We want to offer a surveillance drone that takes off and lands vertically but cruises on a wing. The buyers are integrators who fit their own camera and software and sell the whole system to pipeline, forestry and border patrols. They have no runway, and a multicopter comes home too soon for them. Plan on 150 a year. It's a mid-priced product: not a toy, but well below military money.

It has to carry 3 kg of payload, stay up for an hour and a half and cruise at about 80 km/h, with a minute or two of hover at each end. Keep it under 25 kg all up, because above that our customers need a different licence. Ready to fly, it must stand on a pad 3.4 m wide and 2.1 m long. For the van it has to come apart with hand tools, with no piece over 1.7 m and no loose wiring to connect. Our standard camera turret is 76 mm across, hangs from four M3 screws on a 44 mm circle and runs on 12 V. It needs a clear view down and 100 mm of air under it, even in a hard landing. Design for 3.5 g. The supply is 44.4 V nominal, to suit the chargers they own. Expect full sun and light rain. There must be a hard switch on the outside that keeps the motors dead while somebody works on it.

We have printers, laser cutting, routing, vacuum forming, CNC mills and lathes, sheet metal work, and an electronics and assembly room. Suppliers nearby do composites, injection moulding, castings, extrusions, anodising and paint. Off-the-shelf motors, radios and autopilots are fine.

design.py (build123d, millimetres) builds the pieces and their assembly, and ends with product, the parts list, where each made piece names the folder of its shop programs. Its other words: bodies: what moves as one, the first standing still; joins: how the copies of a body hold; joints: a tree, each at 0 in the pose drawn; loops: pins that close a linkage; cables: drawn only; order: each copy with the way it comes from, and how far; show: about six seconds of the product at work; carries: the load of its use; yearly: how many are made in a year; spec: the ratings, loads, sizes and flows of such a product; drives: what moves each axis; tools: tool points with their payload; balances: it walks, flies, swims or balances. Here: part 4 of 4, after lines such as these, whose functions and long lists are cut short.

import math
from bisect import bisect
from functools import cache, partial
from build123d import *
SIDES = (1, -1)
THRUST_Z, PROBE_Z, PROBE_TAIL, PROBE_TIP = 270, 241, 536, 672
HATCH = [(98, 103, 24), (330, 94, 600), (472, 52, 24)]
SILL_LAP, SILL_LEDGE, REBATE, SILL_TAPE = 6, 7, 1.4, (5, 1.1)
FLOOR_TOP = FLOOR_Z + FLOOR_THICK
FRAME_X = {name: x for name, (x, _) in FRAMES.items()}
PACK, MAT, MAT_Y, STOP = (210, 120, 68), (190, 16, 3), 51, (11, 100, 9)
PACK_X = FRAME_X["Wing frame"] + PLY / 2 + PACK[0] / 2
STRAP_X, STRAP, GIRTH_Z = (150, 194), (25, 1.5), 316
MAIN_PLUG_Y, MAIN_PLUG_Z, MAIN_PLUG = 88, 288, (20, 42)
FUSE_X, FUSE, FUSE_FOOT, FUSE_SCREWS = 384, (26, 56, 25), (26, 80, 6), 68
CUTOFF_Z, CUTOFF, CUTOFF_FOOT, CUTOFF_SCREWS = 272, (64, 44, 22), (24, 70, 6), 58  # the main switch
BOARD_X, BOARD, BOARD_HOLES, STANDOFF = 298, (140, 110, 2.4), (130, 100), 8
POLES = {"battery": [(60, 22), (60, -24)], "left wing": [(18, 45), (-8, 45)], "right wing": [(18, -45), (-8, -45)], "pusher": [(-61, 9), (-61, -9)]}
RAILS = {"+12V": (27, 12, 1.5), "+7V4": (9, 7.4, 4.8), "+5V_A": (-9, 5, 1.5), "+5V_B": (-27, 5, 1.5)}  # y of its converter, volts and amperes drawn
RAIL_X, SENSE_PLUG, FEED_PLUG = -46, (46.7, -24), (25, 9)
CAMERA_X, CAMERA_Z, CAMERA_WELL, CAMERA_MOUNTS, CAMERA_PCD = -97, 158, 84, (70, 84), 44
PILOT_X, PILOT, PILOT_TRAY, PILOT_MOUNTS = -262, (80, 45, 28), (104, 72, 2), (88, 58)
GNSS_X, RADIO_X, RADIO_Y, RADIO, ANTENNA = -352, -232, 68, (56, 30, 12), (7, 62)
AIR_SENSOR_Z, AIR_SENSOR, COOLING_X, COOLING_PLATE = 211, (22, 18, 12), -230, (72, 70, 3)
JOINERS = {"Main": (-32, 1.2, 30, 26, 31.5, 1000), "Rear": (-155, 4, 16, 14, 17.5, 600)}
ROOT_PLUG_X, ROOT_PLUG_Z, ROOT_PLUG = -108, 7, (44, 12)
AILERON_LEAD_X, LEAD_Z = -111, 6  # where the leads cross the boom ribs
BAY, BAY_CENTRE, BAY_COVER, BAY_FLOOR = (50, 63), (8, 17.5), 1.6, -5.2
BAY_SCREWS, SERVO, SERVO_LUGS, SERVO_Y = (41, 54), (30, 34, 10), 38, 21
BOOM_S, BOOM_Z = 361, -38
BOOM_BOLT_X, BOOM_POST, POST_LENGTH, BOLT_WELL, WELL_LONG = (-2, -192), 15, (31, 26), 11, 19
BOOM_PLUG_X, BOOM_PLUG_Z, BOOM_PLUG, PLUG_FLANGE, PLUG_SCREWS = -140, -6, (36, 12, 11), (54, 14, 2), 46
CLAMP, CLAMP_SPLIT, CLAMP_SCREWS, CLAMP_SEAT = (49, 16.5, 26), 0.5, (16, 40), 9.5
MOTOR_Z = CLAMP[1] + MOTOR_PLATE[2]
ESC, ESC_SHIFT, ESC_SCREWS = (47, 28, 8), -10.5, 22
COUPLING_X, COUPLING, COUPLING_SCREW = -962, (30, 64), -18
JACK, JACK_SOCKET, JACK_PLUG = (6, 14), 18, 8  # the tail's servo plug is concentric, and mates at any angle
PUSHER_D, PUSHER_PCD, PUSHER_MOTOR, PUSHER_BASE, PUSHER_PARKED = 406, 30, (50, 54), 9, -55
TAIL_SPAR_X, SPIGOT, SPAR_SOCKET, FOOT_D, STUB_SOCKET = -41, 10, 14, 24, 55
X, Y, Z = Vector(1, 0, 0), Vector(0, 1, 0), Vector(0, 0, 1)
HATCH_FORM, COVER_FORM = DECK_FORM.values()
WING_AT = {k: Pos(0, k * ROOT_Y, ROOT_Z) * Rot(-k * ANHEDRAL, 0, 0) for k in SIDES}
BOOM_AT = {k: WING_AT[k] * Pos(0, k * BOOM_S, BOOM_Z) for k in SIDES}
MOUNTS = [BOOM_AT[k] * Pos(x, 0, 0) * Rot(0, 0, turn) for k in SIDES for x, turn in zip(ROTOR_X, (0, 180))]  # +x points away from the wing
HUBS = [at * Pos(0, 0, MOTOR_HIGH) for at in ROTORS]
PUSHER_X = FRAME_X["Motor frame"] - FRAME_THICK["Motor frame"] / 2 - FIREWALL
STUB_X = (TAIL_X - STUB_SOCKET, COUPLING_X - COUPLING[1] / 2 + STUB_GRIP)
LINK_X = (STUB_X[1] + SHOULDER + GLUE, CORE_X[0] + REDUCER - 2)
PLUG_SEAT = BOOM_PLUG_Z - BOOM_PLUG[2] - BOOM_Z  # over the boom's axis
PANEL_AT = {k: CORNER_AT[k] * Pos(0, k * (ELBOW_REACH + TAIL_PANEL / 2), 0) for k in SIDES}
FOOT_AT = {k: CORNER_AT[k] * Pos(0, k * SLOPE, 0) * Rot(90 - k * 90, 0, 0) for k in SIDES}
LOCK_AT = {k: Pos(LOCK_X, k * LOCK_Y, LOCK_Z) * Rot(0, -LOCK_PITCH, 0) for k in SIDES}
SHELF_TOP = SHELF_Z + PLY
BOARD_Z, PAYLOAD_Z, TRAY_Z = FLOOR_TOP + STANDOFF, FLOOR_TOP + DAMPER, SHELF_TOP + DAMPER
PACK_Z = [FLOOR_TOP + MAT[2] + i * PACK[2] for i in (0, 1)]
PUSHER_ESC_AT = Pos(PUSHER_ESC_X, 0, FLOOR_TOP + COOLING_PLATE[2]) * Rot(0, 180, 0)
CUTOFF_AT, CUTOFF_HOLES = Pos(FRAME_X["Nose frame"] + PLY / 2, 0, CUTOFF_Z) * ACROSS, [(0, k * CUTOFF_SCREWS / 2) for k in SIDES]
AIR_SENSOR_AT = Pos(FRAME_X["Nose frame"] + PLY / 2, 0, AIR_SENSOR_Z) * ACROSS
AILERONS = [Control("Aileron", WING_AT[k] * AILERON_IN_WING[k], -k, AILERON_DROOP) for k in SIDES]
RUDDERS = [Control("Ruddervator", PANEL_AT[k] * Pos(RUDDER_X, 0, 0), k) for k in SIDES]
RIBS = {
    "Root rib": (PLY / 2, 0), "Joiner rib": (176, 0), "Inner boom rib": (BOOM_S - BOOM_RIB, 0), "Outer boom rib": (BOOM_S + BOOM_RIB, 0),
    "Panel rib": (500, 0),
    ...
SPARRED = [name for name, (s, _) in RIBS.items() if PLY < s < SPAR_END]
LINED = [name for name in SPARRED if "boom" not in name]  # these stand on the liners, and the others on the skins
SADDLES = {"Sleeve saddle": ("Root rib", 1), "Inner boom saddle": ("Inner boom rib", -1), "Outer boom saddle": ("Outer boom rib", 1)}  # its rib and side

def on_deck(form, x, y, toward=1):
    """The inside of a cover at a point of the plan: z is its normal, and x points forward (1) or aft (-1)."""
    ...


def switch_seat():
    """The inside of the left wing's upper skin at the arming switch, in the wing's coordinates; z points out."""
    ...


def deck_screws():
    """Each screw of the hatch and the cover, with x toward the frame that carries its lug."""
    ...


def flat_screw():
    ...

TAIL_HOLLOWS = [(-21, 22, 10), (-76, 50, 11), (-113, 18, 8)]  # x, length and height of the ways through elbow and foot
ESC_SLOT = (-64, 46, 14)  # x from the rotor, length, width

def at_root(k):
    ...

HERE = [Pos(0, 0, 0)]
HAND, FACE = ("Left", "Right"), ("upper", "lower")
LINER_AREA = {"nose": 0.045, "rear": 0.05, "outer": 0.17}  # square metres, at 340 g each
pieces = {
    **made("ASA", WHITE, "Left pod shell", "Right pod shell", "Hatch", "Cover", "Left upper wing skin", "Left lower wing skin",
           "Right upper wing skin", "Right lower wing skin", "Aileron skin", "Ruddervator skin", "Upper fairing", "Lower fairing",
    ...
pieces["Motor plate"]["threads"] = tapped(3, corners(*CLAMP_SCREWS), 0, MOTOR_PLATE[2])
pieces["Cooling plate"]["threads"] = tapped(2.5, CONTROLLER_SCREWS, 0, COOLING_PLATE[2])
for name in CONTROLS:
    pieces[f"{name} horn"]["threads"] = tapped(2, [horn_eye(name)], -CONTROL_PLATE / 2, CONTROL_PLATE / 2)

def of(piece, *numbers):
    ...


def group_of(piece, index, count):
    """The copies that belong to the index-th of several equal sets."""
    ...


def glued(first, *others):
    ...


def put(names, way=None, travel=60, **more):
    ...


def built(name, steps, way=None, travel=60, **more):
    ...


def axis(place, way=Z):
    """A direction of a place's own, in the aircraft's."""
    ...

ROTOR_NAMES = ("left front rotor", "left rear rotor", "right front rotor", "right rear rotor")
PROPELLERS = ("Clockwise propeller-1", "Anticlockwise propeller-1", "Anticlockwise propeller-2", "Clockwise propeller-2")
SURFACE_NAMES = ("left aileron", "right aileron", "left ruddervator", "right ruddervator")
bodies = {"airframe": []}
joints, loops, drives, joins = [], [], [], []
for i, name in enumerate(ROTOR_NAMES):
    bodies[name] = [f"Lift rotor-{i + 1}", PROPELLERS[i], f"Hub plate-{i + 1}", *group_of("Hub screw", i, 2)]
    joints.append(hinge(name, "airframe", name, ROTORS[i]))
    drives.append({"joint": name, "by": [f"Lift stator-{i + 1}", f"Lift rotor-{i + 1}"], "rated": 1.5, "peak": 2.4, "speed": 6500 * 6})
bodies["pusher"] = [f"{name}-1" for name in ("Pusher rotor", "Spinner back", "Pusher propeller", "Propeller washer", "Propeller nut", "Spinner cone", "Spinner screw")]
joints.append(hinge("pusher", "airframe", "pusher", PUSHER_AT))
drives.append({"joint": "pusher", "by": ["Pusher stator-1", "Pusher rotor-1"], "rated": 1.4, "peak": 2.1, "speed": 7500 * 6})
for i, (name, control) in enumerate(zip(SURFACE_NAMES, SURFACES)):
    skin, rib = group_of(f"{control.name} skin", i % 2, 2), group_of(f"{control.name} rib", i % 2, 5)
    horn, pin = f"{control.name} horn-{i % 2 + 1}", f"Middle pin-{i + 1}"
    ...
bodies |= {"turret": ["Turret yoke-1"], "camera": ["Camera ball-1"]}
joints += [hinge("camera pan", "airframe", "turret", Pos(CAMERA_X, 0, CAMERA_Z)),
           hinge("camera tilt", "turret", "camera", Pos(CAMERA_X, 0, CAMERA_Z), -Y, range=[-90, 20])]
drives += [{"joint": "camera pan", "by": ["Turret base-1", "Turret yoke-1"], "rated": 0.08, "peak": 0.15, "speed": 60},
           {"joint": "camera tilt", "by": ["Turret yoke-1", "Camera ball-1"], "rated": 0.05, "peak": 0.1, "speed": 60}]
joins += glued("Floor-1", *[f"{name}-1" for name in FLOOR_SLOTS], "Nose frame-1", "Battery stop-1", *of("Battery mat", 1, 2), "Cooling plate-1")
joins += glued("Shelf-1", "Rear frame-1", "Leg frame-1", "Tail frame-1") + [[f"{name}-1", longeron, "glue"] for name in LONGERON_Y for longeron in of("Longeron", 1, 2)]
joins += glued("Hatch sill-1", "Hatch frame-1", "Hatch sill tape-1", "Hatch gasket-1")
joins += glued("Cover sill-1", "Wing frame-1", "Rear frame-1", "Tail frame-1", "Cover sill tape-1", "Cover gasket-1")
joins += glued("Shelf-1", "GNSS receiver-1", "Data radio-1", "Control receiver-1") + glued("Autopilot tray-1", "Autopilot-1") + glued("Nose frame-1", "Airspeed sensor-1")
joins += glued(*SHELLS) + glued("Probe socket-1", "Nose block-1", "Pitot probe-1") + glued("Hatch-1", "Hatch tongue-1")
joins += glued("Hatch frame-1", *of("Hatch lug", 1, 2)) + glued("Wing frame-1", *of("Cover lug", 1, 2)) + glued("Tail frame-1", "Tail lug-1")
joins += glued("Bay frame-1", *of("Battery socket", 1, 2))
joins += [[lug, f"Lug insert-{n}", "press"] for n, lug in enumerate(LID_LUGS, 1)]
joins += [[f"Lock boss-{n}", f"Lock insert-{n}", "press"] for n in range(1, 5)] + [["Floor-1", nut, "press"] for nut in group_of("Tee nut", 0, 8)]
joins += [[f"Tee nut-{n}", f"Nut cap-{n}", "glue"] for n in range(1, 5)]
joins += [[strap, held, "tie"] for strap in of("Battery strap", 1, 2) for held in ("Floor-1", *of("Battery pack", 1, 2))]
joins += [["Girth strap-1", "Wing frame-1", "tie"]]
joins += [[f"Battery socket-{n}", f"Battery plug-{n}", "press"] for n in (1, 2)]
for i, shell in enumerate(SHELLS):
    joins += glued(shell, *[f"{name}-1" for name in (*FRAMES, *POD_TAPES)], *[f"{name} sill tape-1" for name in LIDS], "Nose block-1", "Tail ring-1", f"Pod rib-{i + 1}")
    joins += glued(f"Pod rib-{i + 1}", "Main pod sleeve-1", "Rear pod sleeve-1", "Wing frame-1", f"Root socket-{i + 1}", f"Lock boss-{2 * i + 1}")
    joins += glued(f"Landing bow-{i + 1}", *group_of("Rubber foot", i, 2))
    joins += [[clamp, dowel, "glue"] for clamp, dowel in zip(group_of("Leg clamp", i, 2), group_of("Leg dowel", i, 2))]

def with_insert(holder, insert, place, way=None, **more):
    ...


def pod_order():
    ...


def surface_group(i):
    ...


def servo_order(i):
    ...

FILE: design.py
def wing_order(i, k):
    n, up = i + 1, axis(WING_AT[k])
    upper, lower = skins = [f"{HAND[i]} {face} wing skin-1" for face in FACE]
    liners = [[f"{HAND[i]} {face} {bay} liner-1" for bay in LINER_AREA] for face in FACE]
    all_ribs, boom_ribs, tape = [f"{name}-{n}" for name in RIBS], [f"Inner boom rib-{n}", f"Outer boom rib-{n}"], f"{HAND[i]} wing tape-1"
    web, top_cap, bottom_cap, saddles = f"Main spar-{n}", f"Upper spar cap-{n}", f"Lower spar cap-{n}", [f"{name}-{n}" for name in SADDLES]
    posts, wells = ([f"{end} {name}-{n}" for end in ("Front", "Rear")] for name in ("boom post", "bolt well"))
    on_skins = [f"{name}-{n}" for name in RIBS if name not in LINED or "hinge" in name] + [f"Hinge spar-{n}", f"Tip plug-{n}", tape, *saddles]
    along = axis(AILERONS[i].hinge, Y)
    pins = group_of("Hinge pin", i, 2)
    joins.extend(glued(lower, upper, bottom_cap) + glued(upper, top_cap, *wells) + [[post, well, "glue"] for post, well in zip(posts, wells)])
    for skin, (nose, rear, outer) in zip(skins, liners):
        joins.extend(glued(skin, nose, rear, outer, *on_skins) + glued(f"Joiner rib-{n}", nose, rear) + glued(outer, *[f"{name}-{n}" for name in LINED[1:]]))
    joins.extend(glued(web, top_cap, bottom_cap, *saddles, *[f"{name}-{n}" for name in ("Root rib", *SPARRED)]) + glued(f"Hinge spar-{n}", f"Aileron hinge-{n}"))
    for saddle, (rib, _) in zip(saddles, SADDLES.values()):
        joins.extend(glued(saddle, f"{rib}-{n}", f"Main wing sleeve-{n}"))
    joins.extend(glued(f"Root rib-{n}", f"Main wing sleeve-{n}", f"Rear wing sleeve-{n}", f"Root plug-{n}", f"Lock boss-{2 * n}"))
    joins.extend(glued(f"Joiner rib-{n}", f"Main wing sleeve-{n}", f"Rear wing sleeve-{n}") + glued(f"Servo frame-{n}", f"Inner servo rib-{n}", f"Outer servo rib-{n}"))
    joins.extend([f"{name} wing sleeve-{n}", f"{name} sleeve plug-{n}", "glue"] for name in JOINERS)
    for rib in boom_ribs:
        joins.extend(glued(rib, f"Main wing sleeve-{n}", *posts, f"Boom socket-{n}"))
    for pin, rib in zip(pins[::k], ("Outer", "Inner")):
        joins.extend(glued(f"{rib} hinge rib-{n}", pin))
    closing = [put(upper), put(liners[0], -up, 40)]
    if k > 0:
        outward = axis(WING_AT[k] * switch_seat())
        closing += [put("Switch seal-1", outward, 10), put("Arming switch-1", outward, 30), put("Switch nut-1", -outward, 30)]
    return built(f"{HAND[i].lower()} wing", [
        put(lower), put(bottom_cap, up), put([tape, *liners[1]], up), put([*all_ribs, f"Tip plug-{n}"], up), put(web, up), put(top_cap, up), put(saddles, up),
        put([f"Main wing sleeve-{n}", f"Rear wing sleeve-{n}"], -Y * k, 400), put([f"{name} sleeve plug-{n}" for name in JOINERS], Y * k, 6),
        put(f"Root plug-{n}", -Y * k, 30), put([*posts, f"Boom socket-{n}", f"Servo frame-{n}"], up), put(wells, up, 20),
        *with_insert(f"Lock boss-{2 * n}", f"Lock insert-{2 * n}", LOCK_AT[k], up),
        *built(SURFACE_NAMES[i], surface_group(i), -axis(AILERONS[i].hinge, X), 80), put(pins[0], along, 18), put(pins[1], -along, 18), put(f"Hinge spar-{n}", up),
        *built(f"{HAND[i].lower()} upper skin", closing, up), *servo_order(i)], Y * k, 400) + [
        put(f"Root lock-{n}", axis(LOCK_AT[k]), 20), put(group_of("Lock screw", i, 2), axis(LOCK_AT[k]), 20)]


def boom_order(i, k):
    n, up = i + 1, axis(BOOM_AT[k])
    tube, upper, lower, link = f"Core tube-{n}", f"Upper fairing-{n}", f"Lower fairing-{n}", f"Tail link-{n}"
    collars, clamps = group_of("Boom collar", i, 2), group_of("Tube clamp", i, 4)
    saddle, tapes = f"Plug saddle-{n}", [f"{hand} fairing tape-{n}" for hand in HAND]
    dowels = group_of("Collar dowel", i, 2), group_of("Clamp dowel", i, 2)
    joins.extend(glued(tube, *collars, *clamps[::2], saddle, upper, lower, f"Reducer bush-{n}") + glued(upper, lower, *tapes, f"Boom tip-{n}") + glued(lower, *tapes))
    joins.extend([holder, dowel, "glue"] for holder, dowel in zip(collars + clamps[::2], dowels[0] + dowels[1]))
    joins.extend(glued(link, f"Reducer bush-{n}", f"Tail coupling-{n}", f"Tail socket-{n}"))
    steps = [put(tube), put(collars[0], X, 450), put(collars[1], -X, 470), put(dowels[0], axis(BOOM_AT[k], Y), 15), put(f"Reducer bush-{n}", -X), put(link, -X),
             put(f"Tail socket-{n}", -X, 25), put(f"Tail coupling-{n}", -X), put([*clamps[::2], saddle], up, 30), put(dowels[1], up, 15), put(upper, up),
             put(tapes, -up, 40), put(f"Boom plug-{n}", up, 20), put(group_of("Plug screw", i, 2), up, 15)]
    for m in (2 * i, 2 * i + 1):
        motor = [put([f"Lift stator-{m + 1}", f"Lift rotor-{m + 1}"]), put(f"Motor plate-{m + 1}", -up, 20), put(group_of("Motor screw", m, 4), -up, 20)]
        steps += [*built(f"lift motor {m + 1}", motor, up, 30), put(f"Tube clamp-{2 * m + 2}", -up, 30), put(group_of("Clamp screw", m, 4), -up, 40)]
    steps += [put(lower, -up), put(f"Boom tip-{n}", X, 20), put(group_of("Speed controller", i, 2), -up, 20), put(group_of("Controller screw", i, 4), -up, 20)]
    return built(f"{HAND[i].lower()} boom", steps, -up, 80) + [
        put(group_of("Boom washer", i, 2), up, 20), put([f"Front boom bolt-{n}", f"Rear boom bolt-{n}"], up)]


def tail_order():
    steps = [put("Flat spar-1"), put("Flat rib-1", Y), put("Tail elbow-1", Y, 30), put("Tail elbow-2", -Y, 30), put("Flat skin-2", -Z, 30), put("Flat skin-1", Z, 30),
             put("Flat screw-1", axis(flat_screw()), 15)]
    joins.extend(glued("Flat skin-1", "Flat skin-2") + glued("Flat rib-1", "Flat spar-1", "Flat skin-1", "Flat skin-2"))
    for i, k in enumerate(SIDES):
        n, up, out = i + 1, axis(PANEL_AT[k]), axis(PANEL_AT[k], Y * k)
        elbow, foot, spar, web = (f"{name}-{n}" for name in ("Tail elbow", "Tail foot", "Slope spar", "Tail web"))
        frame, outer, inner = f"Servo frame-{n + 2}", f"Outer slope skin-{n}", f"Inner slope skin-{n}"
        (low_pin, high_pin), (low_rib, high_rib) = group_of("Hinge pin", i + 2, 2)[::k], group_of("Tail rib", i, 2)[::k]
        joins.extend(glued(elbow, "Flat spar-1", "Flat skin-1", "Flat skin-2", spar, outer, inner, high_pin) + glued(foot, spar, outer, inner, low_pin, f"Tail stub-{n}"))
        joins.extend(glued(outer, inner, web, low_rib, high_rib) + glued(inner, web, low_rib, high_rib) + glued(f"Tail stub-{n}", f"Tail plug-{n}"))
        joins.extend(glued(low_rib, spar, frame) + glued(high_rib, spar, frame) + glued(web, f"Ruddervator hinge-{n}"))
        steps += [put(spar, out, 30), put(high_rib, out, 300), put(high_pin, out, 30),
                  *built(SURFACE_NAMES[i + 2], [*surface_group(i + 2), put(web, up, 20)], out, 30), put(low_rib, out, 240), put(frame, -up, 30),
                  *built(f"foot {n}", [put(foot), put(low_pin, -out, 20), put(f"Tail stub-{n}", X, 80), put(f"Tail plug-{n}", X, 20)], out, 40),
                  put(outer, up, 30), put(inner, -up, 30), *servo_order(i + 2)]
    return built("tail", steps, -X, 80) + [put(f"Coupling screw-{i + 1}", -axis(BOOM_AT[k]), 40) for i, k in enumerate(SIDES)]


def final_order():
    steps = [put("Battery pack-1", path=[[0, 0, 60], [122, 0, 0], [0, 0, 160]]), put("Battery pack-2", path=[[0, 0, 2], [122, 0, 0], [0, 0, 160]]),
             put(of("Battery strap", 1, 2), in_place="threaded"), put("Girth strap-1", in_place="threaded"),
             *[put(f"Battery plug-{n}", path=[[-10, 0, 0], [0, -k * 12, 0], [0, 0, 130]]) for n, k in enumerate(SIDES, 1)],
             *built("hatch", [put("Hatch-1"), put("Hatch tongue-1", -Z, 20)], path=[[-9, 0, 5], [0, 0, 80]],
                    turn={"at": list(on_deck(HATCH_FORM, HATCH[-1][0] - SILL_LEDGE, 0).position), "axis": [0, 1, 0], "angle": 8}),
             put("Cover-1", Z, 80)]
    for n, at in enumerate(deck_screws(), 1):
        steps += [put(f"Sealing washer-{n}", axis(at), 10), put(f"Cover screw-{n}", axis(at), 20)]
    for m, at in enumerate(HUBS):
        steps += [put(PROPELLERS[m], axis(at), 30), put(f"Hub plate-{m + 1}", axis(at), 20), put(group_of("Hub screw", m, 2), axis(at), 30)]
    return steps + [put(name, -X) for name in bodies["pusher"][1:]]


order = [*pod_order(), put(["Main joiner-1", "Rear joiner-1"], Y, 650), *wing_order(0, 1), *wing_order(1, -1), *boom_order(0, 1), *boom_order(1, -1),
         *tail_order(), *final_order()]


def cable(d, colour, *stops):
    """Each stop is a point and the way the cable runs there, with the place that they are measured from, if any."""
    through = []
    for point, way, *place in stops:
        place = place[0] if place else HERE[0]
        through.append(["airframe", [round(v, 2) for v in (place * Pos(*point)).position], [round(v, 3) for v in axis(place, Vector(way).normalized())]])
    return {"d": d, "finish": f"{colour} rubber", "through": through}


COLOURS = ("red", "black")
ON_BOARD = Pos(BOARD_X, 0, BOARD_Z + BOARD[2])


def off_board(x, y):
    return (x, y, 0), Z, ON_BOARD


def past_packs(k, y, z):
    """The lane aft between the packs and the frames."""
    return [((PACK_X + way * (PACK[0] / 2 + 8), k * y, z), -X) for way in SIDES]


MAIN_LEAD, WING_LEAD, MOTOR_LEAD = 8.5, 5, 4  # 6, 10 and 12 AWG, over the insulation
PHASES = ("yellow", "blue", "orange")


def battery_cables():
    """From the packs to their plugs; from the sockets the series link, the plus through fuse and switch, and the minus."""
    mouth, fuse_z = FRAME_X["Bay frame"] - 6, FLOOR_TOP + FUSE[2] - 7

    def socket(k, way):
        return (mouth + 22, k * MAIN_PLUG_Y, MAIN_PLUG_Z + 10 * way), X

    out = [cable(MAIN_LEAD, colour, ((sum(STRAP_X) / 2, k * PACK[1] / 2, z + 5 * way), (0.6, k, (MAIN_PLUG_Z - z) / 50)), ((mouth - 24, k * MAIN_PLUG_Y, MAIN_PLUG_Z + 10 * way), X))
           for k, z in zip(SIDES, (PACK_Z[1] - 11, MAIN_PLUG_Z)) for colour, way in zip(COLOURS, (-k, k))]
    return out + [
        cable(MAIN_LEAD, "black", socket(1, 1), ((330, 78, 304), (1, -0.4, 0.1)), ((374, 0, 312), -Y), ((330, -78, 304), (-1, -0.4, -0.1)), (socket(-1, 1)[0], -X)),
        cable(MAIN_LEAD, "red", socket(1, -1), ((345, 80, 246), (1, -0.2, -0.7)), ((FUSE_X, FUSE[1] / 2, fuse_z), -Y)),
        cable(MAIN_LEAD, "red", ((FUSE_X, -FUSE[1] / 2, fuse_z), -Y), ((396, -58, 245), (0.4, 0, 1)), ((-CUTOFF[0] / 2, 0, 11), X, CUTOFF_AT)),
        cable(MAIN_LEAD, "red", ((CUTOFF[0] / 2, 0, 11), X, CUTOFF_AT), ((386, 60, 274), -X), ((359, 38, 252), (-0.15, -0.7, -0.7)), ((*POLES["battery"][0], 0), -Z, ON_BOARD)),
        cable(MAIN_LEAD, "black", socket(-1, -1), ((335, -70, 262), (1, 0.6, -0.3)), ((*POLES["battery"][1], 0), -Z, ON_BOARD)),
        cable(3, "red", ((FUSE_X, 10, FLOOR_TOP + FUSE[2]), Z), ((355, 6, 244), -X), ((*FEED_PLUG, 0), -Z, ON_BOARD)),
        cable(2.5, "grey", ((26, -12, CUTOFF[2]), Z, CUTOFF_AT), ((432, 40, 255), Y), ((FRAME_X["Nose frame"], 58, 250), -X), ((330, 68, 248), (-1, 0.3, 0)),
              *past_packs(1, 82, 246), ((ROOT_PLUG_X + 30, 82, 298), (-0.3, 0, 1)), ((20, 0, -16), Z, at_root(1)))]


def power_cables(i, k):
    """From the board to one wing, and one core of the pusher's pair, which is twisted and runs down the left side."""
    out = [cable(WING_LEAD, colour, off_board(*pole), ((BOARD_X + pole[0] - 30, k * (lane - 10), 240), (-1, 0.4 * k, 0)), *past_packs(k, lane, 233),
                 ((ROOT_PLUG_X + x + 6, k * lane, 298), (-0.3, 0, 1)), ((x, 0, -16), Z, at_root(k)))
           for colour, pole, x, lane in zip(COLOURS, POLES[f"{HAND[i].lower()} wing"], (14, 0), (76, 70))]
    aside = k * MOTOR_LEAD / 2
    return out + [cable(MOTOR_LEAD, COLOURS[i], off_board(*POLES["pusher"][i]), ((243 + aside, 46, 232), Y), *past_packs(1, 70 + aside, 226),
                        ((-130, 56 + aside, 224), (-1, -0.35, 0)), ((-188, 14 + aside, 215), (-1, -0.6, -0.2)), ((ESC_SHIFT - ESC[0] / 2, k * 4, -4), X, PUSHER_ESC_AT))]


def pod_cables():
    nose, face = PILOT_X + PILOT[0] / 2, TRAY_Z + PILOT_TRAY[2] + 7
    out = battery_cables() + power_cables(0, 1) + power_cables(1, -1)
    for k in SIDES:
        out += [cable(4, "grey", ((nose, k * 12, face), X), ((-165, k * 36, 302), (1, 0.6 * k, 0.6)), ((-14, 0, -16), Z, at_root(k))),
                cable(3, "grey", ((nose, k * 19, face), X), ((nose + 38, k * 44, face - 6), Y * k), ((RADIO_X + RADIO[0] / 2, k * RADIO_Y, SHELF_TOP + 7), -X)),
                cable(3, "clear", ((PROBE_TAIL, k * 1.5, PROBE_Z), -X), ((k * 4, 0, AIR_SENSOR[2]), -Z, AIR_SENSOR_AT))]

    def rail(name, k, lane):
        return off_board(RAIL_X, RAILS[name][0]), ((BOARD_X + RAIL_X - 3, k * 48, 248), (-0.3, k, 0)), *past_packs(k, lane, 240)

    out += [cable(3.5, "red", *rail(name, k, lane), ((nose, y, face - 3), -X)) for name, k, lane, y in (("+7V4", 1, 70, 6), ("+5V_A", -1, 70, -4), ("+5V_B", -1, 74, -9))]
    return out + [
        cable(3, "red", *rail("+12V", 1, 74), ((RADIO_X + RADIO[0] / 2, RADIO_Y + 7, SHELF_TOP + 7), -X)),
        cable(3, "red", *rail("+12V", 1, 78), ((CAMERA_X + 20, 36, 244), (-1, -1, 0)), ((CAMERA_X, 3, PAYLOAD_Z), -Z)),
        cable(3, "grey", off_board(*SENSE_PLUG), ((322, -56, 246), (-1, -0.7, 0)), *past_packs(-1, 78, 240), ((nose, -16, face + 4), -X)),
        cable(3, "grey", ((0, AIR_SENSOR[1] / 2, 7), Y, AIR_SENSOR_AT), ((408, -22, 232), (-0.1, -1, 0.2)), ((392, -38, 240), (-1, -0.4, 0.3)), ((330, -68, 248), (-1, -0.3, 0)),
              *past_packs(-1, 82, 246), ((nose, -2, face + 4), -X)),
        cable(2.5, "white", ((nose, 0, face), X), ((-168, 0, 240), -Z), ((-190, 0, 215), (-1, 0, -0.3)), ((ESC_SHIFT - ESC[0] / 2, 0, -4), X, PUSHER_ESC_AT)),
        *[cable(MOTOR_LEAD, colour, ((ESC_SHIFT + ESC[0] / 2, y, -4), X, PUSHER_ESC_AT), ((FRAME_X["Leg frame"], y, 215), (-1, 0, 0.2)),
                ((FRAME_X["Tail frame"], y, 222), (-1, 0, 0.08)), ((PUSHER_X + 9, y, 232), (-1, 0, 0.05)), ((PUSHER_X - PUSHER_BASE / 2, y, THRUST_Z - PUSHER_MOTOR[0] / 2), Z))
          for colour, y in zip(PHASES, (-MOTOR_LEAD, 0, MOTOR_LEAD))],
        cable(3, "grey", ((PILOT_X - PILOT[0] / 2, 0, face), -X), ((GNSS_X + 25, 0, SHELF_TOP + 10), (-1, 0, -0.3))),
        cable(3, "grey", ((nose, 2, face + 4), X), ((CAMERA_X - 25, -3, 262), (1, 0, -0.8)), ((CAMERA_X, -3, PAYLOAD_Z), -Z)),
        cable(4, "blue", ((CAMERA_X - 4, 0, PAYLOAD_Z), Z), ((CAMERA_X - 40, 22, 252), (-1, 0.7, 0.2)), ((RADIO_X + RADIO[0] / 2, RADIO_Y - 7, SHELF_TOP + 7), -X))]


SERVO_CORE = 1.3
SERVO_LEAD = (("black", -SERVO_CORE), ("red", 0), ("white", SERVO_CORE))  # three cores side by side


def into_servo(control, aside):
    return [((BAY_CENTRE[0] + aside, y, 1.5 * control.hand), -Y, control.servo) for y in (75, SERVO_Y + SERVO[1] / 2)]


def wing_cables(i, k):
    wing, boom, out = WING_AT[k], BOOM_AT[k], Y * k
    cables = [cable(d, colour, ((x, 0, 14), Z, at_root(k)), ((ROOT_PLUG_X + x - 8, k * RIBS["Joiner rib"][0], 7), (-0.1, k, 0), wing),
                    ((BOOM_PLUG_X + x - 2, k * (BOOM_S - BOOM_POST / 2), LEAD_Z), out, wing))
              for d, colour, x in ((WING_LEAD, "red", 10), (WING_LEAD, "black", 0), (4, "grey", -10))]
    cables += [cable(SERVO_CORE, colour, ((18 + d, 0, 14), Z, at_root(k)), ((d - 95, k * RIBS["Joiner rib"][0], 7), (-0.07, k, 0), wing),
                     ((AILERON_LEAD_X + d, k * BOOM_S, LEAD_Z), (-0.1, k, 0), wing), ((d - 160, k * 626, 4), (-0.15, k, -0.01), wing), *into_servo(AILERONS[i], d))
               for colour, d in SERVO_LEAD]
    if k > 0:  # the arming switch's loop runs above the aileron's leads, and over its servo
        cables.append(cable(2.5, "grey", ((18, -3.2, 14), Z, at_root(k)), ((-95, RIBS["Joiner rib"][0], 10), (-0.07, 1, 0), wing),
                            ((AILERON_LEAD_X, BOOM_S, LEAD_Z + 2.2), (-0.1, 1, 0), wing), ((-160, 626, 8), (-0.12, 1, 0), wing),
                            ((-182, 900, 8), (-0.03, 1, 0), wing), ((0, 0, -16), Y, wing * switch_seat())))
    for mount, way in zip(MOUNTS[2 * i:], SIDES):
        for d, colour, y in ((MOTOR_LEAD, "red", 4.4), (MOTOR_LEAD, "black", -4.4), (2.5, "white", 0)):
            cables.append(cable(d, colour, ((BOOM_PLUG_X + 7 * way, y, PLUG_SEAT), -Z, boom), ((BOOM_PLUG_X + 29 * way, y, -1), X * way, boom),
                                ((ESC_SLOT[0] - 36, y * way, -2), X, mount), ((ESC_SHIFT - ESC[0] / 2, y * way, -CLAMP[1] - 4), X, mount)))
        cables += [cable(MOTOR_LEAD, colour, ((ESC_SHIFT + ESC[0] / 2, start, -CLAMP[1] - 4), (1, start / 40, 0), mount), ((x, y, -5), Z, mount), ((*end, MOTOR_Z), (-0.15, 0, 1), mount))
                   for colour, (start, x, y, end) in zip(PHASES, ((-9, 27, -13.5, (23.5, -12)), (6, 28.5, 13, (24, 11)), (10.5, 26, 17, (22, 15.5))))]
    for colour, d in SERVO_LEAD:
        cables += [cable(SERVO_CORE, colour, ((BOOM_PLUG_X - 13, d, PLUG_SEAT), -Z, boom), ((BOOM_PLUG_X - 30, d, 5), -X, boom), ((LINK_X[1] + 30, d, 4), -X, boom),
                         ((STUB_X[1] + JACK_SOCKET, d, 0), -X, boom)),
                   cable(SERVO_CORE, colour, ((STUB_X[1] - JACK_PLUG, 5, d), -X, boom), ((COUPLING_X - 35, 5, d), -X, boom), ((-STUB_SOCKET, 0, d), -X, FOOT_AT[k]),
                         ((TAIL_HOLLOWS[1][0] + d, -22, 0), -Y, FOOT_AT[k]), *into_servo(RUDDERS[i], d))]
    return cables


def spin(turns):
    return {name: 360 * turns * way for name, way in zip(ROTOR_NAMES, (-1, 1, 1, -1))}


def sticks(roll, pitch, yaw):
    return dict(zip([f"{name} servo" for name in SURFACE_NAMES], (roll, -roll, pitch + yaw, pitch - yaw)))


PAYLOAD_KG, LIMIT_G = 3, 3.5
ROTOR_THRUST, PUSHER_THRUST = 92, 55  # newtons at full power

product = {
    "name": "VTOL fixed-wing surveillance drone",
    "yearly": 150,
    "pieces": pieces,
    "bodies": bodies,
    "joins": joins,
    "joints": joints,
    "loops": loops,
    "drives": drives,
    "tools": [{"on": "Payload plate-1", "at": [CAMERA_X, 0, PAYLOAD_Z], "payload_kg": PAYLOAD_KG}],
    "carries": [{"on": ["Payload plate-1"], "newtons": round(LIMIT_G * 9.81 * PAYLOAD_KG)}],
    "balances": True,
    # Main rail: two 6S packs in series, 44.4 V, 38 Ah; 70 A in hover, 115 A in transition, 225 A with all five motors at their peak,
    #   which the autopilot limits to 175 A. 6 AWG through
    #   the 180 A anti-spark plugs, the 175 A fuse and the 200 A main switch to the power board, which measures the current; 10 AWG through each
    #   root plug to the boom plug; 12 AWG to each 80 A controller.
    # Motors: five controllers, with three 12 AWG phase leads each; they brake electrically and need no encoder. White leads carry their signals.
    # Feed: the four low rails are tapped ahead of the main fuse and switch, through a 7 A fuse of their own, so the controls outlive the motors' rail.
    # 5 V 5 A twice (power board): autopilot, and from it GNSS and compass, control receiver and airspeed sensor.
    # 7.4 V 5 A (power board): the autopilot's servo rail, then by the root plugs to the ailerons, and on by boom and tail plugs to the ruddervators.
    # 12 V 5 A (power board): camera turret and data radio. The turret's own slip ring takes its leads through the pan axis;
    #   the blue one carries its video to the radio.
    # Plugs on the power board: one keyed series a voltage, so no lead fits another's. JST VH for both 5 V rails, four-pin Micro-Fit for 7.4 V,
    #   XT30 for 12 V, Mini-Fit Jr for the feed and JST XH for the sense lead
    # Stop: the arming switch on the left wing is a latching stop button, wired through the root plug; it opens the main switch without the autopilot, and all five controllers are dead
    #   while the hatch is worked. The transmitter's switch cuts the motor outputs, and either battery plug opens every rail.
    # The low rails and the signals are sheathed leads of several cores, and the two clear ones are the probe's air tubes. The leads' end plugs
    #   and lugs, their ties, and the edge trim in the carbon tubes' slots aren't drawn
    "cables": pod_cables() + wing_cables(0, 1) + wing_cables(1, -1),
    "order": order,
    "show": [
        {"move": sticks(28, 0, 0), "seconds": 0.5},
        {"move": sticks(-28, 0, 0), "seconds": 0.6},
        {"move": {**spin(4), **sticks(0, 0, 0)}, "seconds": 1.5, "steady": True},
        {"move": {**spin(7), "pusher": 1080, **sticks(0, 25, 0)}, "seconds": 1.2, "steady": True},
        {"move": {"pusher": 2520, "camera pan": 120, "camera tilt": -60, **sticks(20, 0, 28)}, "seconds": 1.3, "steady": True},
        {"move": {"pusher": 3960, "camera pan": -40, "camera tilt": -20, **sticks(0, 0, 0)}, "seconds": 1.3, "steady": True},
    ],
    "spec": {"grams": 17000, "size": [1885, 3000, None], "volts": 44.4,
             "loads": [{"on": "Motor plate-2", "newtons": ROTOR_THRUST, "way": [0, 0, 1]}, {"on": "Firewall-1", "newtons": PUSHER_THRUST, "way": [1, 0, 0]}]},
}
